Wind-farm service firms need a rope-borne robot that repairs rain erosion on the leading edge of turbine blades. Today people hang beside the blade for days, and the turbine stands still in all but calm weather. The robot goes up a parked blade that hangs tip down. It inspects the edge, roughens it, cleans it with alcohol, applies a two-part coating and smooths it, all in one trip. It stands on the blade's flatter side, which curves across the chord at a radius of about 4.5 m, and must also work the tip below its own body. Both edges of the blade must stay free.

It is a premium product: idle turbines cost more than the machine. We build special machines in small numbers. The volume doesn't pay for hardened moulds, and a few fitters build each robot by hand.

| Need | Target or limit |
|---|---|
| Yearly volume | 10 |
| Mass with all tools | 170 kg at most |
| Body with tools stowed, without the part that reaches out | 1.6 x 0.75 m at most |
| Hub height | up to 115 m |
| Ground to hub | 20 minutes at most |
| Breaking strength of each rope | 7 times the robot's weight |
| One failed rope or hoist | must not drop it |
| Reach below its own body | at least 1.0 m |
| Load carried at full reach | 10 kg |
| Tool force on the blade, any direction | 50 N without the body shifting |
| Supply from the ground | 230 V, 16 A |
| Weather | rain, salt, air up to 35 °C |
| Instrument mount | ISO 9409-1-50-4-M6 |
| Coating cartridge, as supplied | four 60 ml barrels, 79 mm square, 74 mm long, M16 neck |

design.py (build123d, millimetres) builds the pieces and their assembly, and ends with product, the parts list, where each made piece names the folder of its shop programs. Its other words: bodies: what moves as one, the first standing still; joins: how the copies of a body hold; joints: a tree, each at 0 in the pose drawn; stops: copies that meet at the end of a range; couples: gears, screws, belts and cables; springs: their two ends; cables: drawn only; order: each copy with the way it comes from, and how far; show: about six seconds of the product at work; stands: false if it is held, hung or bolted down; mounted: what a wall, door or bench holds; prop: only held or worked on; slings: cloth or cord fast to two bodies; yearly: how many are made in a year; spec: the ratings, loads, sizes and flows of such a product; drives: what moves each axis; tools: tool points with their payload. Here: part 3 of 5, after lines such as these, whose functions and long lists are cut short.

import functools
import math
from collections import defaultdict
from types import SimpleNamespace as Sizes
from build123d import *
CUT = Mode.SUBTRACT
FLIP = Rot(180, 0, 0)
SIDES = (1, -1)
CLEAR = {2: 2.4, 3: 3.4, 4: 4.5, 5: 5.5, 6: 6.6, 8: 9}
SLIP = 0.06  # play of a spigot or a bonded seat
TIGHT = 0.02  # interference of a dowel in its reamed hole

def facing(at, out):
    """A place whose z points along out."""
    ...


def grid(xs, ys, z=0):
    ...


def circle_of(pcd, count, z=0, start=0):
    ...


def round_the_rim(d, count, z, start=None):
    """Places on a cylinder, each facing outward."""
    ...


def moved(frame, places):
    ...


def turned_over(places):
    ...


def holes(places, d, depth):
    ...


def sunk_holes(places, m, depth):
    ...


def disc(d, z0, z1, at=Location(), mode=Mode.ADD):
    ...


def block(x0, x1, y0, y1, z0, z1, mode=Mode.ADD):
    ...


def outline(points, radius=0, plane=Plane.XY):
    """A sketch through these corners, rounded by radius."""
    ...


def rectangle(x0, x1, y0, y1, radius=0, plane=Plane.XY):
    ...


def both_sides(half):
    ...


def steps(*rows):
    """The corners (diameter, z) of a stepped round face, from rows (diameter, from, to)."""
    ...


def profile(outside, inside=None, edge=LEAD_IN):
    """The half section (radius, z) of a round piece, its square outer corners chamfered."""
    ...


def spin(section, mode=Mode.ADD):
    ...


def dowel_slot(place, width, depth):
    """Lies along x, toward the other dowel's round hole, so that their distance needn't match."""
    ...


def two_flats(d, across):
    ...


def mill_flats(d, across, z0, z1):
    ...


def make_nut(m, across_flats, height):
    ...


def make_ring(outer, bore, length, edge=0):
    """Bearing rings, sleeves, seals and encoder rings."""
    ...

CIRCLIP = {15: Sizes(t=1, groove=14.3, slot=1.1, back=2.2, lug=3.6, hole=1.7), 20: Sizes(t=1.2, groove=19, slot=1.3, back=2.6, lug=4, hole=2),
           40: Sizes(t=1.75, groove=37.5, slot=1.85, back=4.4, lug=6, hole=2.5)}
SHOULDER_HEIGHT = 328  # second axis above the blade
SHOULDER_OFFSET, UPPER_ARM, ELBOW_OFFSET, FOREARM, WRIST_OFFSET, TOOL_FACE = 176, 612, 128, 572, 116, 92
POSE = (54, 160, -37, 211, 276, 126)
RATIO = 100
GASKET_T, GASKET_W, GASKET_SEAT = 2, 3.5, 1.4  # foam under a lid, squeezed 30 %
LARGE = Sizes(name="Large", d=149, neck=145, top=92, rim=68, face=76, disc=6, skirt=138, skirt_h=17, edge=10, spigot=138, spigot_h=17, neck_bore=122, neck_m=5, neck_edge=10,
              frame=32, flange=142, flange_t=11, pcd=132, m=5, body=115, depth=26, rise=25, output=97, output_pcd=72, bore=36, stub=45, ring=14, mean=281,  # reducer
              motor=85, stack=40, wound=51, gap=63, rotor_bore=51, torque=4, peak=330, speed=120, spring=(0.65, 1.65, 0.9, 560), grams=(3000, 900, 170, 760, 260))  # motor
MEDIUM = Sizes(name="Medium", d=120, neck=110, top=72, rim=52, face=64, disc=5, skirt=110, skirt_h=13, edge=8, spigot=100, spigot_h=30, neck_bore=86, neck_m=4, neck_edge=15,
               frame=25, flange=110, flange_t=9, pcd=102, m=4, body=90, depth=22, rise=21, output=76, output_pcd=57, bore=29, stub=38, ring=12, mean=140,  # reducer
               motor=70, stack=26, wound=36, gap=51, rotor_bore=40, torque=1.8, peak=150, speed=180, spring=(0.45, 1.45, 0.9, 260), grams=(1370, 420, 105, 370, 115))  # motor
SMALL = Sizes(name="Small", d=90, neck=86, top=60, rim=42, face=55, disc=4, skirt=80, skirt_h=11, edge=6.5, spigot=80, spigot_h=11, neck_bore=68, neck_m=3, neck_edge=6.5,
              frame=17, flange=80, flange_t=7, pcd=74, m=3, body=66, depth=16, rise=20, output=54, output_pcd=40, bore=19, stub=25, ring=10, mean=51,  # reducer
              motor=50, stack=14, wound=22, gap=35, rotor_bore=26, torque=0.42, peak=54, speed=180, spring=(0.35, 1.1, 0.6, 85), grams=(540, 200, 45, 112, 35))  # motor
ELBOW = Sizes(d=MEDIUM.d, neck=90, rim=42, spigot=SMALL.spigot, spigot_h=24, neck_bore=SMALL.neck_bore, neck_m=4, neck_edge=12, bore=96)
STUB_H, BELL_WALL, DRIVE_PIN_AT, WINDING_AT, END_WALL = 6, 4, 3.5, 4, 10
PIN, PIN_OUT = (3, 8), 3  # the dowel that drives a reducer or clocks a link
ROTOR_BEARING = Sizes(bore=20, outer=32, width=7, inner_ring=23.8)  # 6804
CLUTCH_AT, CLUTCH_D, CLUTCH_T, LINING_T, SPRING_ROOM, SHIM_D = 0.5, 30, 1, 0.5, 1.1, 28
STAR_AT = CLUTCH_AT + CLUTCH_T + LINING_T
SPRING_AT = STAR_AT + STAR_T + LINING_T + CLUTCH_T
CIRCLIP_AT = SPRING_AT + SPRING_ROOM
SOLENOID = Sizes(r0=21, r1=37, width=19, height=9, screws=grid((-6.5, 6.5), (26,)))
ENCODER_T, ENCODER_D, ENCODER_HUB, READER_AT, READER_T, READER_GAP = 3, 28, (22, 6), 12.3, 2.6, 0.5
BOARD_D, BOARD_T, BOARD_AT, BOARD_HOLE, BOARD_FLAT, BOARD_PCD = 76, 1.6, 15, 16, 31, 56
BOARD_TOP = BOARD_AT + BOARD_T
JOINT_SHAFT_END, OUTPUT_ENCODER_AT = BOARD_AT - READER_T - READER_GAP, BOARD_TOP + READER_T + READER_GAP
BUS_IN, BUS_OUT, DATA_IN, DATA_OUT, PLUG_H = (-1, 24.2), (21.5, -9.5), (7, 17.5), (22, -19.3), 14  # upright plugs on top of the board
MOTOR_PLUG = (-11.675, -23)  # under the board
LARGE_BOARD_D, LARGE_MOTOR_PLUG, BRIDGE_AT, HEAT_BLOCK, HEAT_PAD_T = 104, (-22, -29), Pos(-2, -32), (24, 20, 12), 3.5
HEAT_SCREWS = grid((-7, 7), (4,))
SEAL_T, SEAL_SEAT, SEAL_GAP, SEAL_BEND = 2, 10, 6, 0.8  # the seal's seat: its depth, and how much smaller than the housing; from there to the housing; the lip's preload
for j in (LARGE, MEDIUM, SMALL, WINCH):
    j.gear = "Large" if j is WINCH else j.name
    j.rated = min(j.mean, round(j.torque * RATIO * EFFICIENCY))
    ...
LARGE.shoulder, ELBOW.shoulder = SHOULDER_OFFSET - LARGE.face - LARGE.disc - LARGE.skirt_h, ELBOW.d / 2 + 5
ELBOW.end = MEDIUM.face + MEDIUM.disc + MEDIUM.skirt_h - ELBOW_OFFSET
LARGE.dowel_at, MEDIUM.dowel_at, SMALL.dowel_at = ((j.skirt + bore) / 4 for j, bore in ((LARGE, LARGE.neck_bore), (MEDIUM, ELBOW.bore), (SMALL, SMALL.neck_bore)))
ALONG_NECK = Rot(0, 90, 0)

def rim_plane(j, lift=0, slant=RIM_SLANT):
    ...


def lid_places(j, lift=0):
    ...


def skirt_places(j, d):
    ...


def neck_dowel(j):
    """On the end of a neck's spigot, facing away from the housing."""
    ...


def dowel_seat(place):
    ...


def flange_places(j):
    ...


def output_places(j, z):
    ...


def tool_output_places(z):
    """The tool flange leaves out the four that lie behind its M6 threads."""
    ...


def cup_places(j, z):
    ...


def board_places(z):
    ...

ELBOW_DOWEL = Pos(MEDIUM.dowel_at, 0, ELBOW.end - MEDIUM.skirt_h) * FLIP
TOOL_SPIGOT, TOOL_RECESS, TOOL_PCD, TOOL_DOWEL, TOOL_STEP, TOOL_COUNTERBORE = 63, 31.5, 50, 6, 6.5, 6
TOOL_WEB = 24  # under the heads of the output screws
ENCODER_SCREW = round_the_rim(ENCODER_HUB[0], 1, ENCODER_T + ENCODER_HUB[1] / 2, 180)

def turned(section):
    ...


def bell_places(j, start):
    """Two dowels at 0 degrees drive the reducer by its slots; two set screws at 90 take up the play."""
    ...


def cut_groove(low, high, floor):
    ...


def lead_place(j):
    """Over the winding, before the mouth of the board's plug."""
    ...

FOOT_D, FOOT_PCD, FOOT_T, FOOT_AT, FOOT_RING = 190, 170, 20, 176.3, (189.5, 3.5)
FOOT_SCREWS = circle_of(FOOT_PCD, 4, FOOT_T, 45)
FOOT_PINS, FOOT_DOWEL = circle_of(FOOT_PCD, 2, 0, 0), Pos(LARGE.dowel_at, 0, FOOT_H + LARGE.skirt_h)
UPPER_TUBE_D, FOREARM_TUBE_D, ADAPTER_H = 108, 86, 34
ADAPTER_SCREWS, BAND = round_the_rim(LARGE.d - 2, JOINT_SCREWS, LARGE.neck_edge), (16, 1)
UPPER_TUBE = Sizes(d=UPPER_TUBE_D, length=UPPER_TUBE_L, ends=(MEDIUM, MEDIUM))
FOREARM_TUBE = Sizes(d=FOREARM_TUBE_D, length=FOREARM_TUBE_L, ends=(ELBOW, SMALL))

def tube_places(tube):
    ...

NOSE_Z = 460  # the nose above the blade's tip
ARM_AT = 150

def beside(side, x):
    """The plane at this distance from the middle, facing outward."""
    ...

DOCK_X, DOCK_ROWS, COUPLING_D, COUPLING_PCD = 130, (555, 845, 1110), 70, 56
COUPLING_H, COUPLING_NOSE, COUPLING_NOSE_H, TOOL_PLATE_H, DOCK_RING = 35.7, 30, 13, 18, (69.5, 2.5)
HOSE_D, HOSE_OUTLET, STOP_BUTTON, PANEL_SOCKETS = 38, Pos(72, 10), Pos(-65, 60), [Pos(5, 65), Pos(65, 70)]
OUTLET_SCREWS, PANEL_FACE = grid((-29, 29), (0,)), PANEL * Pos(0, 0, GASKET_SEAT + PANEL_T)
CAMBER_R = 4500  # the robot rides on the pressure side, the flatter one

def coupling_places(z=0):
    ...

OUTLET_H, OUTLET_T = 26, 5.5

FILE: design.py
def make_hose_outlet():
    with BuildPart() as outlet:
        extrude(rectangle(-36, 36, -20, 20, 8), OUTLET_T)
        disc(HOSE_D + 6, 0, OUTLET_H + 18)
        disc(HOSE_D + 8, -23, 40, facing((0, 0, OUTLET_H), (0, -1, 0)))
        disc(HOSE_D + 1, 30, 40, facing((0, 0, OUTLET_H), (0, -1, 0)), CUT)
        disc(26, 0, OUTLET_H + 10, mode=CUT)
        holes(moved(Pos(0, 0, OUTLET_T), OUTLET_SCREWS), CLEAR[4], OUTLET_T)
    return outlet.part


def hose_reach(tube):
    return tube / 2 + 7 + HOSE_D / 2


BAND_CLAMP = (12, 1)  # width, thickness


def make_hose_clamp(tube):
    """The holder stands on the tube, and its band passes through its foot."""
    with BuildPart() as clamp:
        disc(HOSE_D + 12, -8, 8, Pos(hose_reach(tube), 0))
        block(tube / 2 - 4, tube / 2 + 12, -14, 14, -8, 8)
        block(hose_reach(tube) + HOSE_D / 2, hose_reach(tube) + HOSE_D / 2 + 14, -5, 5, -8, 8)
        disc(tube, -8, 8, mode=CUT)
        disc(tube + 2 * BAND_CLAMP[1], -BAND_CLAMP[0] / 2, BAND_CLAMP[0] / 2, mode=CUT)
        disc(HOSE_D + 3, -8, 8, Pos(hose_reach(tube), 0), CUT)
    return clamp.part


def make_clamp_band(tube):
    half, t = BAND_CLAMP[0] / 2, BAND_CLAMP[1]
    with BuildPart() as band:
        disc(tube + 2 * t, -half, half)
        disc(9, -10, 10, Rot(0, 0, 40) * facing((tube / 2 + 4.5, 0, 0), (0, 1, 0)))  # the worm's housing
        disc(tube, -half, half, mode=CUT)
    return band.part


# The blade's tip, which the robot works on: height, leading edge, trailing edge, thickness
BLADE = [(-460, -45, -80, 8), (-400, 10, -135, 24), (-250, 85, -195, 38), (0, 178, -235, 48), (400, 232, -255, 52), (800, 262, -265, 54), (1300, 330, -265, 54),
         (1950, 420, -265, 56)]
RECEPTOR_AT, RECEPTOR_D = Pos(-140, -230), 20  # the lightning receptor's recess


def on_camber(x):
    return x, math.sqrt(CAMBER_R ** 2 - x ** 2) - CAMBER_R


def make_blade():
    sections = []
    for y, lead, trail, t in BLADE:
        tail, nose, back = on_camber(trail), on_camber(lead - t / 4), (lead - t / 2, -0.95 * t)
        with BuildSketch(Plane.XZ.offset(-y)) as section:
            with BuildLine():
                ThreePointArc(tail, on_camber((trail + lead) / 2), nose)
                Spline(nose, (lead, (nose[1] + back[1]) / 2), back, tangents=((1, -lead / CAMBER_R), (-1, -0.15)))
                Spline(back, tail, tangents=((-1, -0.15), (-1, 0.2)))
            make_face()
        sections.append(section.sketch)
    with BuildPart() as blade:
        loft(sections, ruled=True)
        holes([RECEPTOR_AT], RECEPTOR_D, 5)
    return blade.part


# ---------------------------------------------------------------- tools
# A tool's frame stands on its dock's tool plate, z outward. Each has a second plate for the arm.
COUPLING_SEAT, BALL_AT, BALL_OUT = 10, 7, 0.6
LOCATING_PINS, LOCATING_H = ((24, 6), (-24, 5)), 8  # x, diameter
RELEASES, RELEASE_D, RELEASE_IN, RELEASE_OUT = round_the_rim(COUPLING_D, 2, 22, 0), 12, 4, 3
TOOL_T, CHEEK_T = 8, 3
INSERT = {5: (6, 8), 6: (7, 10)}  # heat-set inserts in printed pieces: hole, length


def make_coupling():
    """Electric tool changer: six balls move out against the flank of the tool plate's groove; two unequal pins clock the tool and carry its torque."""
    with BuildPart() as coupling:
        spin(profile(steps((COUPLING_D, 0, COUPLING_H), (COUPLING_NOSE, COUPLING_H, COUPLING_H + COUPLING_NOSE_H)), edge=1))
        with Locations(*circle_of(COUPLING_NOSE + 2 * BALL_OUT - 6, 6, COUPLING_H + BALL_AT)):
            Sphere(3)
        for x, d in LOCATING_PINS:
            add(Pos(x, 0, COUPLING_H) * turned(profile([(d, 0), (d, LOCATING_H - 2), (d - 2, LOCATING_H)], edge=0)))
        holes(coupling_places(COUPLING_H), CLEAR[5], COUPLING_H)
        holes(coupling_places(COUPLING_H), 9.5, COUPLING_H - COUPLING_SEAT)
        holes(RELEASES, RELEASE_D, RELEASE_IN)
    return coupling.part


def make_coupling_release():
    """Two such buttons, pressed together, open the lock without current."""
    return turned(profile(steps((RELEASE_D, -RELEASE_IN, RELEASE_OUT)), edge=1))


def make_tool_plate():
    """Its back is z = 0."""
    h, bore, floor, ball = TOOL_PLATE_H, COUPLING_NOSE + 0.1, TOOL_PLATE_H - COUPLING_NOSE_H - 0.5, TOOL_PLATE_H - BALL_AT
    flank = ball + math.sqrt(3 ** 2 - (3.05 - BALL_OUT) ** 2)
    with BuildPart() as plate:
        spin(profile(steps((COUPLING_D, 0, h)), steps((12, 0, floor), (bore, floor, h))))
        spin(profile(steps((bore + 1.6, ball - 2, flank)), steps((bore - 1, ball - 2, flank)), 0), CUT)
        for x, d in LOCATING_PINS:
            holes([Pos(x, 0, h)], d + 0.03, LOCATING_H + 1)
        holes(coupling_places(h), CLEAR[5], h)
        holes(coupling_places(h), 9.5, h - COUPLING_SEAT)
    return plate.part


def plate_holes(place, depth, d=5):
    holes(moved(place, coupling_places()), d, depth)


def under(z=0, y=0):
    return Pos(0, y, z) * FLIP


# Sander and cleaner: y points to the closed end and the motor
BRUSH_HALF, BRUSH_END, BRUSH_AT, BRUSH_SPAN, BRUSH_TOP, BRUSH_GRIP = 55, 95, -52, 155, 263, -44
BRUSH_D, BRUSH_CORE, BRUSH_FROM, BRUSH_TO, BRUSH_SHAFT = 150, 40, 13, 133, 14
BRUSH_BEARING = Sizes(bore=12, outer=24, width=6, inner_ring=15.8)  # 6901
OPEN_END, MOTOR_Z, MOTOR_D, MOTOR_END, MOTOR_PILOT = -83, 195, 74, 262, 25
GEAR_SCREWS = circle_of(56, 4, 0, 45)
END_SCREWS = grid((-40, 40), (BRUSH_SPAN - TOOL_T / 2,))
# To change a brush, two screws free the base from its dowels and it comes off with the bearing; the brush follows its circlip
BASE_SCREWS, BASE_DOWELS, BRUSH_DOWEL = grid((-42, 42), (BRUSH_END - TOOL_T / 2,)), grid((-24, 24), (BRUSH_END - TOOL_T / 2,)), (4, 20)
BASE_SLOT = (PIN[0] + TIGHT, PIN_OUT + 1)  # width and depth, for the second dowel
# The cleaner's tank hangs on its end plate, seen from the brush; its nozzle looks through the plate
TANK, TANK_FROM, TANK_BOSS, TANK_SCREWS, NOZZLE_AT = (80, 150, 134), 6, 5, grid((-28, 28), (35, 120)), Pos(22, 75)
RIB_SCREWS = grid((0,), (22, BRUSH_SPAN - 22))

DOCK_LEAD, DOCK_LEAD_X, LEAD_CLIPS = 6, 48, (50, 115)  # the lead from the dock's plate runs up the end plate in two clips
CHEEK_SCREWS = grid((-70, 72), (BRUSH_SPAN - TOOL_T / 2,)) + grid((-70, -20), (BRUSH_TOP - TOOL_T / 2,))
CHEEK_BOSS = Pos(0, MOTOR_Z + 5)


def edge_holes(half, ys):
    holes([facing((side * half, y, TOOL_T / 2), (side, 0, 0)) for side in SIDES for y in ys], 4, 12)


def make_brush_base():
    top = Pos(0, 0, TOOL_T)
    with BuildPart() as base:
        extrude(outline(both_sides([(28, -100), (BRUSH_HALF, -70), (BRUSH_HALF, BRUSH_END)])), TOOL_T)
        holes([top * Pos(0, BRUSH_AT)], BRUSH_BEARING.outer + 0.03, TOOL_T)
        plate_holes(under(), TOOL_T)
        holes(moved(top, BASE_SCREWS), CLEAR[4], TOOL_T)
        holes([top * BASE_DOWELS[0]], PIN[0] + TIGHT, TOOL_T)
        dowel_slot(top * BASE_DOWELS[1], *BASE_SLOT)
    return base.part


def make_brush_end():
    top = Pos(0, 0, TOOL_T)
    foot = [[facing((p.position.X, TOOL_T, TOOL_T / 2), (0, -1, 0)) for p in places] for places in (BASE_SCREWS, BASE_DOWELS)]
    with BuildPart() as end:
        extrude(rectangle(-BRUSH_HALF, BRUSH_HALF, TOOL_T, BRUSH_SPAN), TOOL_T)
        holes(moved(top, END_SCREWS + RIB_SCREWS + TANK_SCREWS), CLEAR[4], TOOL_T)
        holes([top * NOZZLE_AT], 13, TOOL_T)
        holes(foot[0], 4, 12)
        for place in foot[1]:
            dowel_seat(place)
    return end.part


def make_alcohol_tank():
    """A bag in a closed case, so it needs no vent and works any way up; its pump is beside the outlet. z points to the brush, and y is the tool's z."""
    wide, long, high = TANK
    low, top, tip = TANK_FROM, TANK_FROM + high, -TANK_BOSS - long
    with BuildPart() as tank:
        extrude(outline([(low, -TANK_BOSS), (low + 8, tip + 35), (low + high / 2 - 12, tip), (low + high / 2 + 12, tip), (top - 8, tip + 35), (top, -TANK_BOSS)], 6, Plane.YZ),
                wide / 2, both=True)
        fillet([e for side in (0, -1) for e in tank.faces().sort_by(Axis.X)[side].edges()], 5)
        disc(26, wide / 2, wide / 2 + 8, facing((0, low + high / 2, -45), (-1, 0, 0)))  # filler cap
        for place in TANK_SCREWS:
            disc(12, -TANK_BOSS - 2, 0, place)
        disc(12, -TANK_BOSS - 2, TOOL_T, NOZZLE_AT)
        holes(TANK_SCREWS, 4, 11)
        holes([NOZZLE_AT * Pos(0, 0, TOOL_T)], 6, 10)
    return tank.part


def make_alcohol_nozzle():
    """Sprays onto the cleaner's bristles."""
    with BuildPart() as nozzle:
        add(make_nut(6, 10, 4))
        spin(profile([(6, -7), (6, 4), (7, 4), (7, 8), (4, 10)], edge=0))
        holes([Pos(0, 0, 10)], 1, 17)
    return nozzle.part


def make_brush_rib():
    """x is the tool's y, y its z."""
    end, middle = BRUSH_END - TOOL_T, BRUSH_SPAN / 2
    with BuildPart() as rib:
        extrude(rectangle(BRUSH_AT + BRUSH_D / 2 + 4, end, TOOL_T + 0.3, BRUSH_SPAN - TOOL_T - 0.3), TOOL_T)
        holes([Pos(14, middle, TOOL_T)], 126, TOOL_T)
        holes([facing((end, p.position.Y, TOOL_T / 2), (1, 0, 0)) for p in RIB_SCREWS], 4, 12)
    return rib.part


def make_brush_motor_plate():
    with BuildPart() as plate:
        extrude(rectangle(-BRUSH_HALF, BRUSH_HALF, OPEN_END, BRUSH_END - TOOL_T), TOOL_T)
        holes([Pos(0, BRUSH_AT, TOOL_T)], MOTOR_PILOT, TOOL_T)
        sunk_holes(moved(under(0, BRUSH_AT), GEAR_SCREWS), 5, TOOL_T)
        holes([facing((p.position.X, BRUSH_END - TOOL_T, TOOL_T / 2), (0, 1, 0)) for p in END_SCREWS], 4, 12)
        edge_holes(BRUSH_HALF, [p.position.X for p in CHEEK_SCREWS[:2]])
    return plate.part


def make_brush_top():
    with BuildPart() as top:
        extrude(rectangle(-BRUSH_HALF, BRUSH_HALF, OPEN_END, 2 * BRUSH_GRIP - OPEN_END), TOOL_T)
        holes([Pos(0, BRUSH_GRIP, TOOL_T)], 14, TOOL_T)
        plate_holes(Pos(0, BRUSH_GRIP, TOOL_T), TOOL_T)
        edge_holes(BRUSH_HALF, [p.position.X for p in CHEEK_SCREWS[2:]])
    return top.part


def make_brush_cheek():
    low, high = BRUSH_SPAN - TOOL_T - 2, BRUSH_TOP + 2
    with BuildPart() as cheek:
        extrude(outline([(OPEN_END, low), (BRUSH_END, low), (BRUSH_END, 169), (-8, high), (OPEN_END, high)], 4), CHEEK_T)
        holes(moved(Pos(0, 0, CHEEK_T), CHEEK_SCREWS), CLEAR[4], CHEEK_T)
        holes([Pos(0, 0, CHEEK_T) * CHEEK_BOSS], CLEAR[6], CHEEK_T)
    return cheek.part


HUB_TOP, HUB_SCREW, SHAFT_IN = BRUSH_SPAN - TOOL_T - 2, BRUSH_TO + 6, 24
BRUSH_BODY, BRUSH_PINS = 62, circle_of(51, 2, 0, 90)
BRUSH_GROOVE = (BRUSH_FROM - CIRCLIP[BRUSH_CORE].slot, BRUSH_FROM, CIRCLIP[BRUSH_CORE].groove)


def brush_hub_profile():
    return profile(steps((BRUSH_BEARING.bore - 0.02, 1, TOOL_T), (BRUSH_BEARING.bore + 3, TOOL_T, TOOL_T + 1), (BRUSH_CORE - 0.2, TOOL_T + 1, BRUSH_TO),
                         (BRUSH_BODY + 2, BRUSH_TO, HUB_TOP)))


def make_brush_hub():
    with BuildPart() as hub:
        spin(brush_hub_profile())
        holes([Pos(0, 0, HUB_TOP)], BRUSH_SHAFT, SHAFT_IN + 2)
        holes(round_the_rim(BRUSH_BODY + 2, 1, HUB_SCREW, 0), 5, BRUSH_BODY / 2 - 2)
        holes(moved(Pos(0, 0, HUB_TOP), BRUSH_PINS), BRUSH_DOWEL[0] - TIGHT, HUB_TOP - BRUSH_TO)
        cut_groove(*BRUSH_GROOVE)
    return hub.part


def make_brush():
    """Four staggered rings of nine tufts, barrel-shaped."""
    pitch = (BRUSH_TO - BRUSH_FROM - 12) / 4
    with BuildPart() as brush:
        spin(profile(steps((BRUSH_BODY, BRUSH_FROM, BRUSH_TO - 3), (BRUSH_D - 26, BRUSH_TO - 3, BRUSH_TO)), steps((BRUSH_CORE, BRUSH_FROM, BRUSH_TO)), 0))
        for k, reach in enumerate((0.88, 1, 1, 0.88)):
            tuft = Solid.make_wedge(9, reach * BRUSH_D / 2 - 27, pitch - 3, -2, -4, 11, pitch + 1, Plane((-4.5, 26, 1.5 - pitch / 2)))
            add([Rot(0, 0, 40 * n + 20 * k) * Pos(0, 0, BRUSH_FROM + 5 + (k + 0.5) * pitch) * Rot(0, 28, 0) * tuft for n in range(9)])
        holes(moved(Pos(0, 0, BRUSH_TO), BRUSH_PINS), BRUSH_DOWEL[0] + 0.2, 11)
    return brush.part


def boss_places():
    return [beside(side, BRUSH_HALF) * CHEEK_BOSS for side in SIDES]


def make_brush_motor():
    along = facing((0, 0, MOTOR_Z), (0, 1, 0))
    with BuildPart() as motor:
        extrude(rectangle(-34, 34, BRUSH_AT - 30, BRUSH_AT + 38, 10, Plane.XY.offset(BRUSH_SPAN)), 72)
        disc(MOTOR_PILOT - SLIP, BRUSH_SPAN - 4, BRUSH_SPAN, Pos(0, BRUSH_AT))
        add(along * turned(profile([(58, BRUSH_AT + 20), (58, 70), (MOTOR_D - 6, 95), (MOTOR_D, 135), (MOTOR_D, 205), (MOTOR_D - 12, MOTOR_END - 12), (44, MOTOR_END),
                                    (16, MOTOR_END), (12, MOTOR_END + 20)], edge=0)))
        with Locations(*moved(along, circle_of(MOTOR_D, 10, 175, 18))):
            Box(5, 4, 90, mode=CUT)  # cooling slots
        disc(18, -BRUSH_HALF, BRUSH_HALF, beside(1, 0) * CHEEK_BOSS)
        holes(boss_places(), 6, 12)
        holes(moved(under(BRUSH_SPAN, BRUSH_AT), GEAR_SCREWS), 5, 12)
        disc(BRUSH_SHAFT + 0.1, BRUSH_SPAN - 4, BRUSH_SPAN + 40, Pos(0, BRUSH_AT), CUT)
        disc(22, BRUSH_SPAN + 40, BRUSH_SPAN + 46, Pos(0, BRUSH_AT), CUT)
    return motor.part


TIE_AT, TIE = 72, (4.8, 1.3)


def make_cable_tie():
    """Holds the motor's lead on its neck."""
    d, (width, t) = 58 + 0.4 * (TIE_AT + TIE[0] - 70), TIE
    with BuildPart() as tie:
        add(make_ring(d + 2 * t, d, width))
        block(d / 2 + 0.5, d / 2 + 6, -4, 4, -1.5, width + 1.5)
    return tie.part


def make_cable_clip():
    """Its foot stands on z = 0, and the lead runs along y."""
    along = facing((0, 0, DOCK_LEAD / 2 + 1), (0, 1, 0))
    with BuildPart() as clip:
        block(-6, 6, -6, 6, 0, 1)
        disc(DOCK_LEAD + 3, -3, 3, along)
        disc(DOCK_LEAD, -6, 6, along, CUT)
        block(-6, 6, -6, 6, -2, 0, CUT)
    return clip.part


def make_brush_spindle():
    with BuildPart() as spindle:
        spin(profile(steps((BRUSH_SHAFT - 0.02, HUB_TOP - SHAFT_IN, BRUSH_SPAN + 40.2), (21, BRUSH_SPAN + 40.2, BRUSH_SPAN + 45.8)), edge=0))
        block(BRUSH_SHAFT / 2 - 1, BRUSH_SHAFT, -BRUSH_SHAFT, BRUSH_SHAFT, HUB_TOP - SHAFT_IN, HUB_TOP, CUT)  # flat for the set screw
    return spindle.part


# Doser: y points away from the nozzle
DOSER_HALF, DOSER_FRONT, DOSER_BACK, DOSER_H, DOSER_GRIP = 42, -38, 240, 122, 100
BARREL_X, BARREL_D, CARTRIDGE_L, NECK_D, STROKE, PUSHER_L, ROD_D = 20, 36, 74, 16, 65, 107, 14
RAM_CLEAR, RAM_TIP = 3, 30  # drawn back, the rams stand clear of the barrels; their tips are coned
# Two barrels lie on the base plate, and the plunger's bridge slides on it and between the cheeks. That clocks each within a degree; the tips find the bores within six
BARREL_WALL, CARTRIDGE_PLAY, BRIDGE_PLAY = 1.5, 0.2, 0.3
DOSER_AXIS = TOOL_T + CARTRIDGE_PLAY + BARREL_X + BARREL_D / 2 + BARREL_WALL
CARTRIDGE_AT, PUSHER_AT = DOSER_FRONT + TOOL_T, DOSER_BACK - TOOL_T - PUSHER_L
RAM_AT = CARTRIDGE_AT + CARTRIDGE_L + STROKE
BARRELS = grid((-BARREL_X, BARREL_X), (-BARREL_X, BARREL_X))
PUSHER_SCREWS = grid((-22, 22), (-17, 17))
DOSER_ALONG, DOSER_UP = (-15, 60, 215), (25, 97)
DOSER_SCREWS = grid(DOSER_ALONG, (TOOL_T / 2, DOSER_H - TOOL_T / 2)) + grid((DOSER_FRONT + TOOL_T / 2, DOSER_BACK - TOOL_T / 2), DOSER_UP)
NOZZLE_BEND, DOSER_VENTS, DOSER_VENT = 28, grid((0,), range(-24, 25, 12)), (13, 6)


def make_doser_plate():
    with BuildPart() as plate:
        extrude(rectangle(-DOSER_HALF, DOSER_HALF, DOSER_FRONT, DOSER_BACK), TOOL_T)
        extrude(rectangle(-24, 24, 145, 200, 10), TOOL_T, mode=CUT)
        for vent in DOSER_VENTS:
            extrude(vent * rectangle(-DOSER_VENT[0] / 2, DOSER_VENT[0] / 2, -DOSER_VENT[1] / 2, DOSER_VENT[1] / 2, 2), TOOL_T, mode=CUT)
        plate_holes(under(), TOOL_T)
        plate_holes(Pos(0, DOSER_GRIP, TOOL_T), TOOL_T)
        holes([Pos(0, DOSER_GRIP, TOOL_T)], 14, TOOL_T)
        edge_holes(DOSER_HALF, DOSER_ALONG)
    return plate.part


def make_doser_end():
    """The cartridge's neck slides into its slot from the side, and the mixer's cap clamps it there."""
    slot = NECK_D + 2 * CARTRIDGE_PLAY
    with BuildPart() as end:
        extrude(rectangle(-DOSER_HALF, DOSER_HALF, TOOL_T, DOSER_H - TOOL_T), TOOL_T)
        holes([Pos(0, DOSER_AXIS, TOOL_T)], slot, TOOL_T)
        block(-DOSER_HALF, 0, DOSER_AXIS - slot / 2, DOSER_AXIS + slot / 2, 0, TOOL_T, CUT)
        holes(moved(Pos(0, DOSER_AXIS, TOOL_T), PUSHER_SCREWS), CLEAR[4], TOOL_T)
        edge_holes(DOSER_HALF, DOSER_UP)
    return end.part


def make_doser_cheek():
    with BuildPart() as cheek:
        extrude(outline([(DOSER_FRONT - 2, -2), (85, -2), (100, -30), (DOSER_BACK + 2, -30), (DOSER_BACK + 2, DOSER_H + 2), (DOSER_FRONT - 2, DOSER_H + 2)], 5), CHEEK_T)
        holes(moved(Pos(0, 0, CHEEK_T), DOSER_SCREWS), CLEAR[4], CHEEK_T)
    return cheek.part


def make_loading_cheek():
    """The far cheek, with a window for the cartridge."""
    top = DOSER_AXIS + BARREL_X + BARREL_D / 2 + 3
    with BuildPart() as cheek:
        add(make_doser_cheek())
        extrude(rectangle(CARTRIDGE_AT - 0.2, CARTRIDGE_AT + CARTRIDGE_L + 2, TOOL_T, top, 0.5), CHEEK_T, mode=CUT)
        block(DOSER_FRONT - 5, CARTRIDGE_AT, DOSER_AXIS - NECK_D / 2 - 1, DOSER_AXIS + NECK_D / 2 + 1, 0, CHEEK_T, CUT)
    return cheek.part


def make_cartridge():
    """Four barrels along z, the neck below. A wall keeps resin and hardener apart up to the mixer."""
    with BuildPart() as cartridge:
        extrude(rectangle(-BARREL_X - 10, BARREL_X + 10, -BARREL_X - 10, BARREL_X + 10, 6), 13)
        disc(NECK_D, -TOOL_T - 10, 0)
        for barrel in BARRELS:
            disc(BARREL_D + 2 * BARREL_WALL, 0, CARTRIDGE_L, barrel)
            disc(BARREL_D, 4, CARTRIDGE_L, barrel, CUT)
        disc(26, 4, 11, mode=CUT)
        disc(12, -TOOL_T - 10, 11, mode=CUT)
        block(-0.75, 0.75, -7, 7, -TOOL_T - 10, 4)
        block(-0.75, 0.75, -14, 14, 3, 12)
    return cartridge.part


def make_plunger():
    """The bridge stands on z = 0, and meets the barrels at the end of the stroke; y points to the base plate."""
    tip, half = RAM_CLEAR - STROKE, DOSER_HALF - BRIDGE_PLAY
    with BuildPart() as plunger:
        extrude(rectangle(-half, half, -BARREL_X - 10, DOSER_AXIS - TOOL_T - BRIDGE_PLAY, 4), 14)
        for barrel in BARRELS:
            add(barrel * turned(profile([(RAM_TIP, tip), (BARREL_D - 0.5, tip + 4), (BARREL_D - 0.5, tip + 8), (16, tip + 8), (16, 0)], edge=0)))
        holes([Pos(0, 0, 14)], INSERT[6][0], 14)
    return plunger.part


def make_pusher():
    with BuildPart() as pusher:
        extrude(rectangle(-30, 30, -25, 25, 6), PUSHER_L)
        disc(ROD_D + 0.1, 0, PUSHER_L - 15, mode=CUT)
        holes(moved(Pos(0, 0, PUSHER_L), PUSHER_SCREWS), 4, 10)
    return pusher.part


def make_pusher_rod():
    out = RAM_AT + 14 - PUSHER_AT
    return turned(profile(steps((6, out - 12, out), (ROD_D, out, PUSHER_L - 15)), edge=0))


MIXER = Pos(0, 0, 16) * Rot(NOZZLE_BEND, 0, 0)


def make_mixer_cap():
    with BuildPart() as cap:
        disc(30, 0, 18)
        add(MIXER * turned(profile([(24, -4), (48, 30), (48, 42), (30, 48)], edge=0)))
        disc(NECK_D, 0, 12, mode=CUT)
        disc(8, -7, 48, MIXER, CUT)
    return cap.part


def make_mixer_tube():
    return turned(profile([(30, 48), (30, 78), (20, 80), (20, 108), (11, 116), (6, 136)], [(8, 48), (8, 108), (3, 136)], 0))


# Spreader: one band of coated belting hangs between the tips of two wings. The edge is pushed into it, the wings close, and its tension wraps it round the nose.
SPREADER_HALF, SPREADER_H, SPREADER_WALL, WING_AT, WING_Z, WING_L, WING_W = 45, 130, 12, -18, (28, 102), 112, 34
SERVO, SERVO_SCREWS, HORN_D, HORN_FLATS, HORN_H = (44, 30, 34), grid((-12, 24), (0,)), 10, 8, 16
WING_PAD, BAND_W, BAND_T, BAND_APEX = (24, 7), 50, 2, -56  # the pad at a wing's tip: length, half thickness
BAND_R = (WING_Z[1] - WING_Z[0]) / 2 - WING_PAD[1] - BAND_T
BAND_LEG = BAND_APEX - BAND_R - BAND_T - WING_AT + WING_L


def servo_place(z):
    """On the inside of the wall, z along the wing's axis and x away from its tip."""
    return Plane((SPREADER_HALF - SPREADER_WALL, WING_AT, z), x_dir=(0, 1, 0), z_dir=(-1, 0, 0)).location


def make_spreader_body():
    with BuildPart() as body:
        extrude(rectangle(-SPREADER_HALF, SPREADER_HALF, -38, 38, 8), SPREADER_H)
        extrude(rectangle(-SPREADER_HALF - 20, SPREADER_HALF - SPREADER_WALL, SPREADER_WALL, SPREADER_H - SPREADER_WALL, 1, Plane.XZ), 40, both=True, mode=CUT)
        for place in (under(), Pos(0, 0, SPREADER_H)):
            plate_holes(place, SPREADER_WALL, INSERT[5][0])
        holes([under(), Pos(0, 0, SPREADER_H)], 26, SPREADER_WALL)
        holes([servo_place(z) * p for z in WING_Z for p in SERVO_SCREWS], CLEAR[4], SPREADER_WALL)
    return body.part


def make_wing_servo():
    with BuildPart() as servo:
        extrude(rectangle(-17, SERVO[0] - 14, -SERVO[1] / 2, SERVO[1] / 2, 3), SERVO[2])
        holes(turned_over(SERVO_SCREWS), 4, 9)
        holes([Pos(0, 0, SERVO[2])], HORN_D + 0.1, 14)
        disc(16, SERVO[2] - 18, SERVO[2] - 14, mode=CUT)
    return servo.part


def make_wing_shaft():
    with BuildPart() as shaft:
        spin(profile(steps((15, SERVO[2] - 17.8, SERVO[2] - 14.2), (HORN_D, SERVO[2] - 14.2, SERVO[2] + HORN_H)), edge=0))
        mill_flats(HORN_D, HORN_FLATS, SERVO[2] + 0.5, SERVO[2] + HORN_H)
        holes([Pos(0, 0, SERVO[2] + HORN_H)], 4, 12)
    return shaft.part


def make_wing():
    with BuildPart() as wing:
        half = [(0, 8), (-30, 4), (WING_PAD[0] + 4 - WING_L, 4), (WING_PAD[0] - WING_L, WING_PAD[1]), (-WING_L, WING_PAD[1])]
        extrude(outline(half + [(x, -y) for x, y in reversed(half)]), WING_W)
        disc(22, 0, WING_W)
        extrude(two_flats(HORN_D + 0.3, HORN_FLATS + 0.3), HORN_H - 1, mode=CUT)
        holes([Pos(0, 0, WING_W)], CLEAR[4], WING_W)
    return wing.part


def make_spreader_band():
    """A strip bent to a U about y; its legs point along -z."""
    with BuildPart() as band:
        with BuildSketch(Plane.XZ):
            Circle(BAND_R + BAND_T)
            Rectangle(2 * (BAND_R + BAND_T), BAND_LEG, align=(Align.CENTER, Align.MAX))
            Circle(BAND_R, mode=CUT)
            Rectangle(2 * BAND_R, 2 * (BAND_R + BAND_LEG), align=(Align.CENTER, Align.MAX), mode=CUT)
        extrude(amount=BAND_W / 2, both=True)
    return band.part


# Tip tool: a slot with two foam pads wipes the coating round the tip
TIP_GRIP, TIP_SLOT, TIP_PAD = 70, 40, (44, 60, 15)
TIP_H = DOSER_H + 2  # level with the doser's cheeks, over which the wrist's camera stands as the arm takes this tool


def make_tip_shoe():
    with BuildPart() as shoe:
        extrude(rectangle(-38, 38, -38, TIP_GRIP + 36, 10), 12)
        extrude(rectangle(-76, 38, TIP_GRIP - 34, TIP_GRIP + 36, 10), TIP_H)
        extrude(rectangle(-90, -24, (TIP_H - TIP_SLOT) / 2, (TIP_H + TIP_SLOT) / 2, 3, Plane.XZ.offset(-TIP_GRIP)), 40, both=True, mode=CUT)
        extrude(rectangle(-16, 28, 16, TIP_H - 18, 8, Plane.XZ.offset(-TIP_GRIP)), 40, both=True, mode=CUT)
        plate_holes(under(), 12, INSERT[5][0])
        plate_holes(Pos(0, TIP_GRIP, TIP_H), 12, INSERT[5][0])
    return shoe.part


def make_tip_pad():
    with BuildPart() as pad:
        extrude(rectangle(-TIP_PAD[0] / 2, TIP_PAD[0] / 2, -TIP_PAD[1] / 2, TIP_PAD[1] / 2, 4), TIP_PAD[2])
    return pad.part


# Wrist unit: z points away from the flange
SCANNER, SCANNER_AT, WRIST_CAMERA, WRIST_CAMERA_AT, JUNCTION, JUNCTION_AT = (104, 52, 64), Pos(-10, 68), (60, 26, 60), Pos(-25, 108), (52, 76, 66), Pos(-72, 2)
WRIST_BOXES = ((SCANNER, SCANNER_AT), (WRIST_CAMERA, WRIST_CAMERA_AT), (JUNCTION, JUNCTION_AT))
RISER_H = 18


def box_screws(size):
    return [Pos(side * (size[0] / 2 - 7), side * (size[1] / 2 - 7)) * FLIP for side in SIDES]


def make_wrist_plate():
    with BuildPart() as plate:
        extrude(outline([(-102, -41), (24, -41), (46, -20), (46, 98), (10, 124), (-60, 124), (-102, 46)], 10), TOOL_T)
        holes([Pos(0, 0, TOOL_T)], 18, TOOL_T)
        holes([JUNCTION_AT * Pos(0, 0, TOOL_T)], HOSE_D + 3, TOOL_T)
        sunk_holes(circle_of(TOOL_PCD, 4, TOOL_T, 45), 6, TOOL_T)
        holes([Pos(TOOL_PCD / 2, 0, TOOL_T)], TOOL_DOWEL - TIGHT, TOOL_T)
        plate_holes(Pos(0, 0, TOOL_T), TOOL_T)
        holes([at * p for size, at in WRIST_BOXES for p in box_screws(size)], CLEAR[4], TOOL_T)
    return plate.part


def make_wrist_box(size, windows):
    with BuildPart() as box:
        extrude(rectangle(-size[0] / 2, size[0] / 2, -size[1] / 2, size[1] / 2, 5), size[2])
        chamfer(box.faces().sort_by(Axis.Z)[-1].edges(), 2)
        holes(box_screws(size), 4, 10)
        for x, d in windows:
            holes([Pos(x, 0, size[2])], d, 3)
    return box.part


def riser_profile():
    return profile(steps((COUPLING_D, 0, RISER_H)), steps((24, 0, RISER_H)))


def make_coupling_riser():
    """Sets a tool's face 5.7 beyond the tallest box."""
    with BuildPart() as riser:
        spin(riser_profile())
        holes(coupling_places(RISER_H), CLEAR[5], RISER_H)
    return riser.part


# ---------------------------------------------------------------- where each copy sits, and how it gets there
PLACES, BODIES, JOINS, JOINTS, COUPLES, DRIVES, STOPS, SPRINGS, CABLES, LIDS = defaultdict(list), defaultdict(list, blade=[]), [], [], [], [], [], [], [], []
SCREWS = {"Cap screw": "ISO4762", "Countersunk screw": "ISO10642", "Button screw": "ISO7380", "Set screw": "ISO4026"}
CAP, SUNK, BUTTON, GRUB = SCREWS
CABINET = Plane((0, 0, NOSE_Z), x_dir=(0, -1, 0), z_dir=(-1, 0, 0)).location
X, Y, Z = Vector(1, 0, 0), Vector(0, 1, 0), Vector(0, 0, 1)


def point(place):
    return [round(v, 3) for v in place.position]


def way(frame, direction=Z):
    return [round(v, 6) for v in (frame * Pos(direction)).position - frame.position]


def put(name, place, body="cabinet"):
    PLACES[name].append(place)
    BODIES[body].append(f"{name}-{len(PLACES[name])}")
    return BODIES[body][-1]


def step(copies, frame, direction=Z, travel=80):
    return {"put": copies if isinstance(copies, list) else [copies], "from": way(frame, direction), "travel": travel}


def fit(name, places, body="cabinet", direction=Z, travel=80):
    """Puts copies in, one step for all that come from the same side."""
    sides = defaultdict(list)
    for place in places:
        sides[tuple(round(v, 4) + 0 for v in way(place, direction))].append((put(name, place, body), place))
    return [step([copy for copy, _ in same], same[0][1], direction, travel) for same in sides.values()]


def screws(kind, m, length, places, body="cabinet", sunk=0):
    return fit(f"{kind} M{m}x{length}", places, body, travel=length + sunk + 5)


def last(name):
    return f"{name}-{len(PLACES[name])}"


def group(name, inside, frame, direction=Z, travel=120):
    return [{"group": name, "steps": inside}, step(f"@{name}", frame, direction, travel)]


def joint(name, on, moves, frame, kind="hinge", **more):
    JOINTS.append({"name": name, "type": kind, "on": on, "moves": moves, "at": point(frame), "axis": way(frame), **more})


def cable(d, finish, *through):
    """Through (body, place) or (body, place, direction in that place); a missing direction follows the neighbours."""
    at = [row[1].position for row in through]
    chords = [(b - a).normalized() for a, b in zip(at, at[1:])]
    ways = [chords[max(k - 1, 0)] + chords[min(k, len(chords) - 1)] for k in range(len(at))]
    CABLES.append({"d": d, "finish": finish, "through": [[row[0], point(row[1]), way(row[1], row[2]) if len(row) > 2 else [round(v, 4) for v in free.normalized()]]
        for row, free in zip(through, ways)]})


def points(body, frame, *rows):
    return [(body, frame * Pos(*row[:3]), *row[3:]) for row in rows]


def bearing(name, place, fixed, turning):
    return [put(f"{name} outer ring", place, fixed), put(f"{name} inner ring", place, turning)]


def dowel(size, place, host, body="cabinet", direction=Z):
    """Pressed into host; it stands on place."""
    order = fit("Dowel {}x{}".format(*size), [place], body, direction, size[1] + 5)
    JOINS.append([order[0]["put"][0], host, "press"])
    return order


def clocking_dowel(place, host, body):
    return dowel(PIN, place * Pos(0, 0, PIN_OUT - PIN[1]), host, body)


def geared_motor(name, j, frame, case, output, shaft="", sense=-1):
    """Reducer, rotor and motor cup, built aside; the rotor turns RATIO times for each turn of the joint."""
    rotor, rear = f"{name} rotor", frame * Pos(0, 0, j.rear)
    reducer = [put(f"{j.gear} reducer {part}", frame, body) for part, body in (("case", case), ("output", output), ("input", rotor))]
    shaft, magnets = put(shaft or f"{j.name} rotor shaft", rear, rotor), put(f"{j.name} motor rotor", rear * Pos(0, 0, j.stack_at), rotor)
    cup, winding, seat = put(f"{j.name} motor cup", rear, case), put(f"{j.name} motor stator", rear, case), rear * Pos(0, 0, j.cup_h - END_WALL)
    rings = bearing("Rotor bearing", seat, case, rotor)
    JOINS.extend([[magnets, shaft, "glue"], [winding, cup, "glue"], [rings[1], shaft, "press"]])
    joint(rotor, case, rotor, frame)
    COUPLES.append({"follows": rotor, "drive": name, "ratio": sense * RATIO, "between": [reducer[2], reducer[1]], "unit": True})
    DRIVES.append({"joint": name, "by": [winding, magnets], "rated": j.rated, "peak": j.peak, "speed": j.speed, "brake": True})
    pins = [s for place in moved(rear, bell_places(j, 0)) for s in dowel(PIN, place * Pos(0, 0, -PIN[1]), shaft, rotor)]
    return [{"put": reducer}, *group(f"{name} shaft", [{"put": [shaft]}, *pins], frame), *screws(GRUB, 3, 4, moved(rear, bell_places(j, 90)), rotor),
            step([magnets, winding], frame), step(rings, frame), *fit("Wave washer", [seat * Pos(0, 0, ROTOR_BEARING.width)], case), step(cup, frame, Z, 120),
            *screws(CAP, 3, 5 * math.ceil((j.cup_h + 4.5) / 5), moved(frame, cup_places(j, j.back)), case)]


def slip_clutch(name, j, back, rotor):
    """The star turns with the rotor until the pin stops it, and then slips."""
    def lay(piece, z, body=rotor):
        return fit(piece, [back * Pos(0, 0, z)], body, travel=20)

    def lined_washer(k, z, side):
        """Its lining lies on this side of it."""
        washer, lining = (put(piece, back * Pos(0, 0, at), rotor) for piece, at in (("Friction washer", z), ("Brake lining", z + (CLUTCH_T if side > 0 else -LINING_T))))
        JOINS.append([lining, washer, "glue"])
        return group(f"{name} washer {k}", [{"put": [washer]}, step(lining, back, Z * side, 10)], back, Z, 20)

    star = f"{name} star"
    order = [*lay("Clutch spacer", ROTOR_BEARING.width - END_WALL), *lined_washer(1, CLUTCH_AT, 1), *lay("Brake star", STAR_AT, star), *lined_washer(2, SPRING_AT - CLUTCH_T, -1),
             *lay(f"{j.name} disc spring", SPRING_AT), *lay(f"Shim {j.shim}", CIRCLIP_AT - j.shim), *lay("Circlip 20", CIRCLIP_AT)]
    JOINS.append([last("Circlip 20"), last(f"{j.name} rotor shaft"), "snap"])
    joint(f"{name} clutch", rotor, star, back, holds_by=[last("Brake lining"), last("Brake star")])
    return order


def heat_sink(place, body):
    top = place * Pos(0, 0, HEAT_BLOCK[2])
    order = [*fit("Heat block", [place], body), *screws(SUNK, 3, 20, moved(top, HEAT_SCREWS), body), *fit("Heat pad", [top], body)]
    JOINS.append([last("Heat pad"), last("Heat block"), "glue"])
    return order


def skirt_seal(j, shoulder, skirt, body):
    """Stuck to the skirt's edge; z of shoulder points into the skirt."""
    order = fit(f"{j.name} skirt gasket", [shoulder * Pos(0, 0, GASKET_SEAT - GASKET_T)], body, -Z, 20)
    JOINS.append([last(f"{j.name} skirt gasket"), skirt, "glue"])
    return order


def arm_joint(name, j, frame, out, case, output, flange=""):
    """One joint, built aside. frame is its housing's place, out its output's. Its lid goes on last, once the bus is plugged in."""
    rotor, back, size = f"{name} rotor", frame * Pos(0, 0, j.back), j.name
    drive = geared_motor(name, j, frame, case, output, sense=1 if name in ("base", "shoulder") else -1) + slip_clutch(name, j, back, rotor)
    PLACES[f"{size} reducer output"][-1] = out
    housing, ring = put(f"{size} housing", frame, case), put("Rotor encoder ring", back * Pos(0, 0, JOINT_SHAFT_END - ENCODER_T), rotor)
    flange, tube = put(flange or f"{size} output flange", out, output), put(f"{size} wire tube", out * Pos(0, 0, -j.face), output)
    board, bush = (put(piece, back * Pos(0, 0, BOARD_AT), case) for piece in ("Large joint board" if j.cooled else "Joint board", "Tube bush"))
    encoder, cooling = back * Pos(0, 0, OUTPUT_ENCODER_AT), heat_sink(back * BRIDGE_AT, case) if j.cooled else []
    readers = [put("Encoder reader", back * Pos(0, 0, z) * Rot(0, 0, 90), case) for z in (BOARD_AT - READER_T, BOARD_TOP)]
    JOINS.extend([[ring, last(f"{size} rotor shaft"), "glue"], [tube, flange, "glue"], *([reader, board, "solder"] for reader in readers)])
    length, heads = (30, tool_output_places(-j.face - TOOL_WEB)) if flange.startswith("Tool") else ({3: 10, 4: 12, 5: 16}[j.m], output_places(j, -j.face - j.disc))
    for k, phase in enumerate(("orange", "yellow", "white")):
        x, y, _ = (lead_place(j) * Rot(0, 0, (270 if j.cooled else 90) + 120 * k) * Pos(1.3, 0)).position
        pin = 3.5 * (0, 1, -1)[k]
        mouth = (LARGE_MOTOR_PLUG[0] + pin, LARGE_MOTOR_PLUG[1] + 8, BOARD_AT - 3, -Y) if j.cooled else (-4, MOTOR_PLUG[1] + pin, BOARD_AT - 3, -X)
        cable(2.2, f"{phase} rubber", *points(case, back, (x, y, -END_WALL, Z), (x, y, -1, Z), mouth))
    for y, pole in ((23, "red"), (25, "black")):
        cable(1.2, f"{pole} rubber", *points(case, back, (-SOLENOID.width / 2, y, 8, -X), (-16, y, BOARD_AT - 4, -X)))
    gasket = [] if flange.startswith("Tool") else skirt_seal(j, out * Pos(0, 0, -j.face - j.disc - j.skirt_h), flange, output)
    LIDS.append((j, size, frame, case, housing))
    return [{"put": [housing]}, *(clocking_dowel(frame * neck_dowel(j), housing, case) if name not in ("elbow", "wrist 1") else []),
            *group(f"{name} drive", [*drive, step(ring, frame)], frame, -Z, 180),
            *screws(CAP, j.m, 4 * j.m, moved(frame * Pos(0, 0, -j.flange_t), flange_places(j)), case),
            *fit("Brake solenoid", [back], case), *screws(CAP, 3, 16, moved(back * Pos(0, 0, SOLENOID.height), SOLENOID.screws), case),
            *fit("Board pillar", moved(back, board_places(0)), case), *cooling,
            *group(f"{name} board", [{"put": [board]}, step(bush, frame), step(readers[0], frame, -Z), step(readers[1], frame)], frame),
            *screws(CAP, 3, 6, moved(back, board_places(BOARD_TOP)), case),
            *group(f"{name} output", [{"put": [flange]}, step(tube, frame, Z, 30), *fit(f"{size} seal ring", [out * Pos(0, 0, -j.face - SEAL_T)], output, travel=180),
                                      *gasket], frame, -Z, 180),
            *screws(CAP, j.m, length, moved(out, heads), output),
            *fit("Output encoder ring", [encoder], output), *screws(GRUB, 3, 4, moved(encoder, ENCODER_SCREW), output)]


def lid(j, size, seat, body, housing):
    order = [*fit(f"{size} lid gasket", [seat * rim_plane(j).location], body, travel=45), *fit(f"{size} lid", [seat], body, travel=45),
             *screws(CAP, 3, 12, moved(seat, lid_places(j, 4)), body, j.top - j.rim)]
    JOINS.append([last(f"{size} lid gasket"), housing, "glue"])
    return order


def skirt_screws(j, out, body):
    return screws(SUNK, j.m, {3: 8, 4: 10, 5: 12}[j.m], moved(out, skirt_places(j, j.d - 2)), body)


# The arm's chain: each joint's housing, and its output
ARM_JOINTS, q = ("base", "shoulder", "elbow", "wrist 1", "wrist 2", "wrist 3"), POSE
FOOT = CABINET * Pos(0, ARM_AT, FOOT_AT)
O1 = CABINET * Pos(0, ARM_AT, SHOULDER_HEIGHT)
H1 = O1 * Rot(0, 0, q[0] - 90)
O2 = H1 * Pos(SHOULDER_OFFSET, 0, 0) * ALONG_NECK
H2 = O2 * Rot(0, 0, q[1])
H3 = H2 * Pos(UPPER_ARM, 0, 0) * Rot(0, 0, 180)
O3 = H3 * Rot(0, 0, q[2])
ELBOW_PLACE = O3 * Pos(0, 0, -ELBOW_OFFSET) * FLIP
H4 = ELBOW_PLACE * Pos(FOREARM, 0, 0) * Rot(0, 0, 180)
O4 = H4 * Rot(0, 0, q[3])
H5 = O4 * Pos(0, 0, -WRIST_OFFSET) * Rot(0, -90, 0)
O5 = H5 * Rot(0, 0, q[4])
H6 = O5 * Pos(0, 0, -WRIST_OFFSET) * Rot(0, -90, 0)
O6 = H6 * Rot(0, 0, q[5])
WRIST = O6 * Pos(0, 0, -TOOL_FACE) * FLIP

HOSE_CLAMPS = [frame * ALONG_NECK * Pos(0, 0, along) * Rot(0, 0, angle)
               for frame, along, angle in ((H2, 185, 240), (H2, 475, 305), (ELBOW_PLACE, 210, 85), (ELBOW_PLACE, 375, 85))]


def coupling(place, body="cabinet", length=16):
    parts = [put("Coupling", place, body), *(put("Coupling release", place * button, body) for button in RELEASES)]
    return [step(parts, place), *screws(CAP, 5, length, moved(place, coupling_places(COUPLING_SEAT)), body)]


def build_arm():
    links = ("cabinet", "shoulder link", "upper arm", "forearm", "wrist link 1", "wrist link 2", "wrist unit")
    for k, (name, frame) in enumerate(zip(ARM_JOINTS, (H1, H2, H3, H4, H5, H6))):
        now = (q[k] + 180) % 360 - 180
        joint(name, links[k], links[k + 1], frame, range=[-340 - now, -20 - now] if name == "elbow" else [-360 - now, 360 - now])
    order = fit("Dowel 8x20", moved(FOOT * Pos(0, 0, -10), FOOT_PINS))
    JOINS.extend([f"Dowel 8x20-{k}", "Pedestal-1", "press"] for k in (1, 2))
    order += [*fit("Arm foot", [FOOT]), *screws(CAP, 8, 35, moved(FOOT, FOOT_SCREWS)), *clocking_dowel(FOOT * FOOT_DOWEL, "Arm foot-1", links[0]),
              *fit("Foot O-ring", [FOOT * Pos(0, 0, FOOT_RING[1] / 2)])]
    order += [*group("base joint", arm_joint("base", LARGE, H1, O1, links[1], links[0]), H1), *skirt_screws(LARGE, O1, links[0])]
    order += [*group("shoulder joint", arm_joint("shoulder", LARGE, H2, O2, links[2], links[1]), H2), *skirt_screws(LARGE, O2, links[1])]

    def tube(name, frame, sizes, spigot, clamps, body):
        steps, (near, far), m = fit(name, [frame], body), tube_places(sizes), sizes.ends[0].neck_m
        JOINS.append([last(name), spigot, "glue"])
        steps += screws(SUNK, m, 10, moved(frame, near), body)
        for clamp in clamps:
            steps.append(step([put(f"{part} {sizes.d}", clamp, body) for part in ("Hose clamp", "Clamp band")], clamp, Z, sizes.length))
            JOINS.append([last(f"Clamp band {sizes.d}"), last(name), "clamp"])
        return steps, moved(frame, far)

    adapter = H2 * ALONG_NECK * Pos(0, 0, LARGE.shoulder)
    aside = [{"put": [put("Tube adapter", adapter, links[2])]}, *skirt_seal(LARGE, adapter, "Tube adapter-1", links[2])]
    order += [*group("adapter", aside, adapter, Z, 80), *screws(SUNK, 5, 12, moved(adapter, ADAPTER_SCREWS), links[2]),
              *fit("Cover band", [adapter * Pos(0, 0, LARGE.neck_edge - BAND[0] / 2)], links[2])]
    steps, far = tube("Upper arm tube", adapter * Pos(0, 0, ADAPTER_H), UPPER_TUBE, "Tube adapter-1", HOSE_CLAMPS[:2], links[2])
    order += [*steps, *group("elbow joint", arm_joint("elbow", MEDIUM, H3, O3, links[2], links[3]), H3, -X), *screws(SUNK, 4, 10, far, links[2])]
    JOINS.extend([["Upper arm tube-1", "Medium housing-1", "glue"], ["Cover band-1", "Tube adapter-1", "press"], ["Foot O-ring-1", "Arm foot-1", "press"]])
    elbow = put("Elbow housing", ELBOW_PLACE, links[3])
    LIDS.append((MEDIUM, "Medium", ELBOW_PLACE * Pos(0, 0, ELBOW.rim - MEDIUM.rim), links[3], elbow))
    order += [*group("elbow piece", [{"put": [elbow]}, *clocking_dowel(ELBOW_PLACE * ELBOW_DOWEL, elbow, links[3])], ELBOW_PLACE), *skirt_screws(MEDIUM, O3, links[3])]
    steps, far = tube("Forearm tube", ELBOW_PLACE * ALONG_NECK * Pos(0, 0, ELBOW.shoulder), FOREARM_TUBE, elbow, HOSE_CLAMPS[2:], links[3])
    order += [*steps, *group("wrist 1 joint", arm_joint("wrist 1", SMALL, H4, O4, links[3], links[4]), H4, -X), *screws(SUNK, 3, 8, far, links[3])]
    JOINS.append(["Forearm tube-1", "Small housing-1", "glue"])
    order += [*group("wrist 2 joint", arm_joint("wrist 2", SMALL, H5, O5, links[4], links[5]), H5, -X), *skirt_screws(SMALL, O4, links[4])]
    order += [*group("wrist 3 joint", arm_joint("wrist 3", SMALL, H6, O6, links[5], links[6], "Tool flange"), H6, -X), *skirt_screws(SMALL, O5, links[5])]
    order += [s for row in LIDS for s in lid(*row)]

    unit, top = links[6], WRIST * Pos(0, 0, TOOL_T)
    inside = [{"put": [put("Wrist plate", WRIST, unit)]}, *fit("Dowel 6x14", [WRIST * Pos(TOOL_PCD / 2, 0, -7)], unit, -Z)]
    JOINS.append(["Dowel 6x14-1", "Wrist plate-1", "press"])
    for name, (size, at) in zip(("Laser scanner", "Wrist camera", "Junction box"), WRIST_BOXES):
        inside += [*fit(name, [top * at], unit), *screws(CAP, 4, 16, moved(WRIST * at, box_screws(size)), unit)]
    order += [*group("wrist unit", inside, WRIST, Z, 60), *screws(SUNK, 6, 20, moved(top, circle_of(TOOL_PCD, 4, 0, 45)), unit)]
    order += [*fit("Coupling riser", [top], unit), *coupling(top * Pos(0, 0, RISER_H), unit, 35)]

    # The bus runs from board to board through the necks and the wire tubes: two 2.5 mm2 cores and a twisted pair, whose plugs pass the tubes one by one
    for k, (d, colour, side) in enumerate(((2.4, "red", 1), (2.4, "black", -1), (2.2, "blue", 0))):
        plug_in = Vector(BUS_IN) + X * 2.5 * side if side else Vector(DATA_IN)
        plug_out = Vector(BUS_OUT) + Y * 2.5 * side if side else Vector(DATA_OUT)
        lane = Vector(1.5 * side, -1) if side else Vector(0, 1.6)

        def arch(j, frame, case, a, b):
            """Over from a to b, above the plugs."""
            level, along = Z * (j.back + BOARD_TOP + PLUG_H), (b - a).normalized()
            crown = [(*(p + level + Z * 3 * d), along) for p in (a + along * 3 * d, b - along * 3 * d)]
            return points(case, frame, (*(a + level), Z), *crown, (*(b + level), -Z))

        def centre(j, frame, case, output):
            return (points(output, frame, (*(lane - Z * (j.face + j.disc)), Z), (*(lane + Z * (j.back + OUTPUT_ENCODER_AT)), Z)) + arch(j, frame, case, lane, plug_in)
                    + points(case, frame, (*(plug_in + Z * (j.back + BOARD_TOP)), -Z)))

        def neck(j, frame, case):
            gap = Vector(max(j.cup_d / 2 + 4, 36), 3 * side - 3 if side else -10)
            return (points(case, frame, (*(plug_out + Z * (j.back + BOARD_TOP)), Z)) + arch(j, frame, case, plug_out, gap)
                    + points(case, frame, (gap.X, gap.Y, 12, -Z), (gap.X + 12, gap.Y / 2, 0, X)))

        def back(rows):
            return [(body, place, -direction) for body, place, direction in reversed(rows)]

        bus, (x, y, z) = (d, f"{colour} rubber"), terminal("Arm controller", 3 * k - 53)
        cable(*bus, *points("cabinet", CABINET, (x, y, z, Z), (x, y - 30, 250, -Y), (x, 520, 250, -Y), (x, 450, 185), (x + 12, 380, 156), (x + 20, 300, 135), (x + 50, 200, 120, -Y), (x + 50, ARM_AT, 170, Z)),
              *centre(LARGE, H1, links[1], links[0]))
        cable(*bus, *neck(LARGE, H1, links[1]), *centre(LARGE, H2, links[2], links[1]))
        cable(*bus, *neck(LARGE, H2, links[2]), *back(neck(MEDIUM, H3, links[2])))
        cable(*bus, *back(centre(MEDIUM, H3, links[2], links[3])), *points(links[3], ELBOW_PLACE, (*(lane - Z * 30), Z), (40, 3 * k - 3, 0, X)), *back(neck(SMALL, H4, links[3])))
        cable(*bus, *back(centre(SMALL, H4, links[3], links[4])), *back(neck(SMALL, H5, links[4])))
        cable(*bus, *back(centre(SMALL, H5, links[4], links[5])), *back(neck(SMALL, H6, links[5])))
        cable(*bus, *back(centre(SMALL, H6, links[5], links[6])), (unit, H6 * Pos(lane - Z * (TOOL_FACE + TOOL_T + RISER_H)), -Z))

    # The hose carries 24 V, tool signals and camera data outside the arm
    clamps = [(body, clamp * Pos(hose_reach(d), 0, z), Z)
              for body, clamp, d in zip((links[2], links[2], links[3], links[3]), HOSE_CLAMPS, (UPPER_TUBE_D,) * 2 + (FOREARM_TUBE_D,) * 2) for z in (-8, 8)]
    cable(HOSE_D, "black plastic", ("cabinet", CABINET * PANEL_FACE * HOSE_OUTLET * Pos(0, -31, OUTLET_H), -Y), *points("cabinet", CABINET, *SHOULDER_LOOP[:2]),
          *points(links[1], CABINET, *SHOULDER_LOOP[2:6]),
          *points(links[2], CABINET, *SHOULDER_LOOP[6:]), *clamps[:2], *points(links[2], CABINET, HOSE_BOW), *clamps[2:4], *points(links[2], CABINET, *ELBOW_LOOP[:3]),
          *points(links[3], CABINET, *ELBOW_LOOP[3:]), *clamps[4:],
          *points(links[3], CABINET, *WRIST_LOOP[:2]), *points(links[5], CABINET, *WRIST_LOOP[2:]), (unit, WRIST * JUNCTION_AT * Pos(0, 0, -8), Z),
          (unit, top * JUNCTION_AT, Z))
    for d, rows in ((5, [(-98, 20, 52, -X), (-120, 44, 52, Y), (-96, 68, 52, X), (-62, 68, 52, X)]),
                    (4, [(-98, 0, 28, -X), (-122, 26, 28, Y), (-102, 90, 35), (-55, 108, 42, X)]),
                    (4, [(-72, -36, 55, -Y), (-54, -56, 50, X), (-24, -54, 46), (-12, -33, 44, Y)])):
        cable(d, "light grey rubber", *points(unit, WRIST, *rows))
    return order


SHOULDER_LOOP, HOSE_BOW = [(115, 260, 220), (190, 160, 215), (265, 45, 185), (305, -40, 190), (325, -100, 270), (330, -60, 355), (320, 30, 400),
                           (290, 95, 430)], (260, 215, 620)
ELBOW_LOOP = [(300, 295, 895), (285, 275, 1010), (245, 290, 1100), (200, 330, 1135), (160, 355, 1100), (130, 310, 1035), (105, 225, 965)]
WRIST_LOOP = [(-50, -60, 710), (-50, -225, 700), (-40, -355, 700), (-35, -385, 660), (-30, -330, 575)]
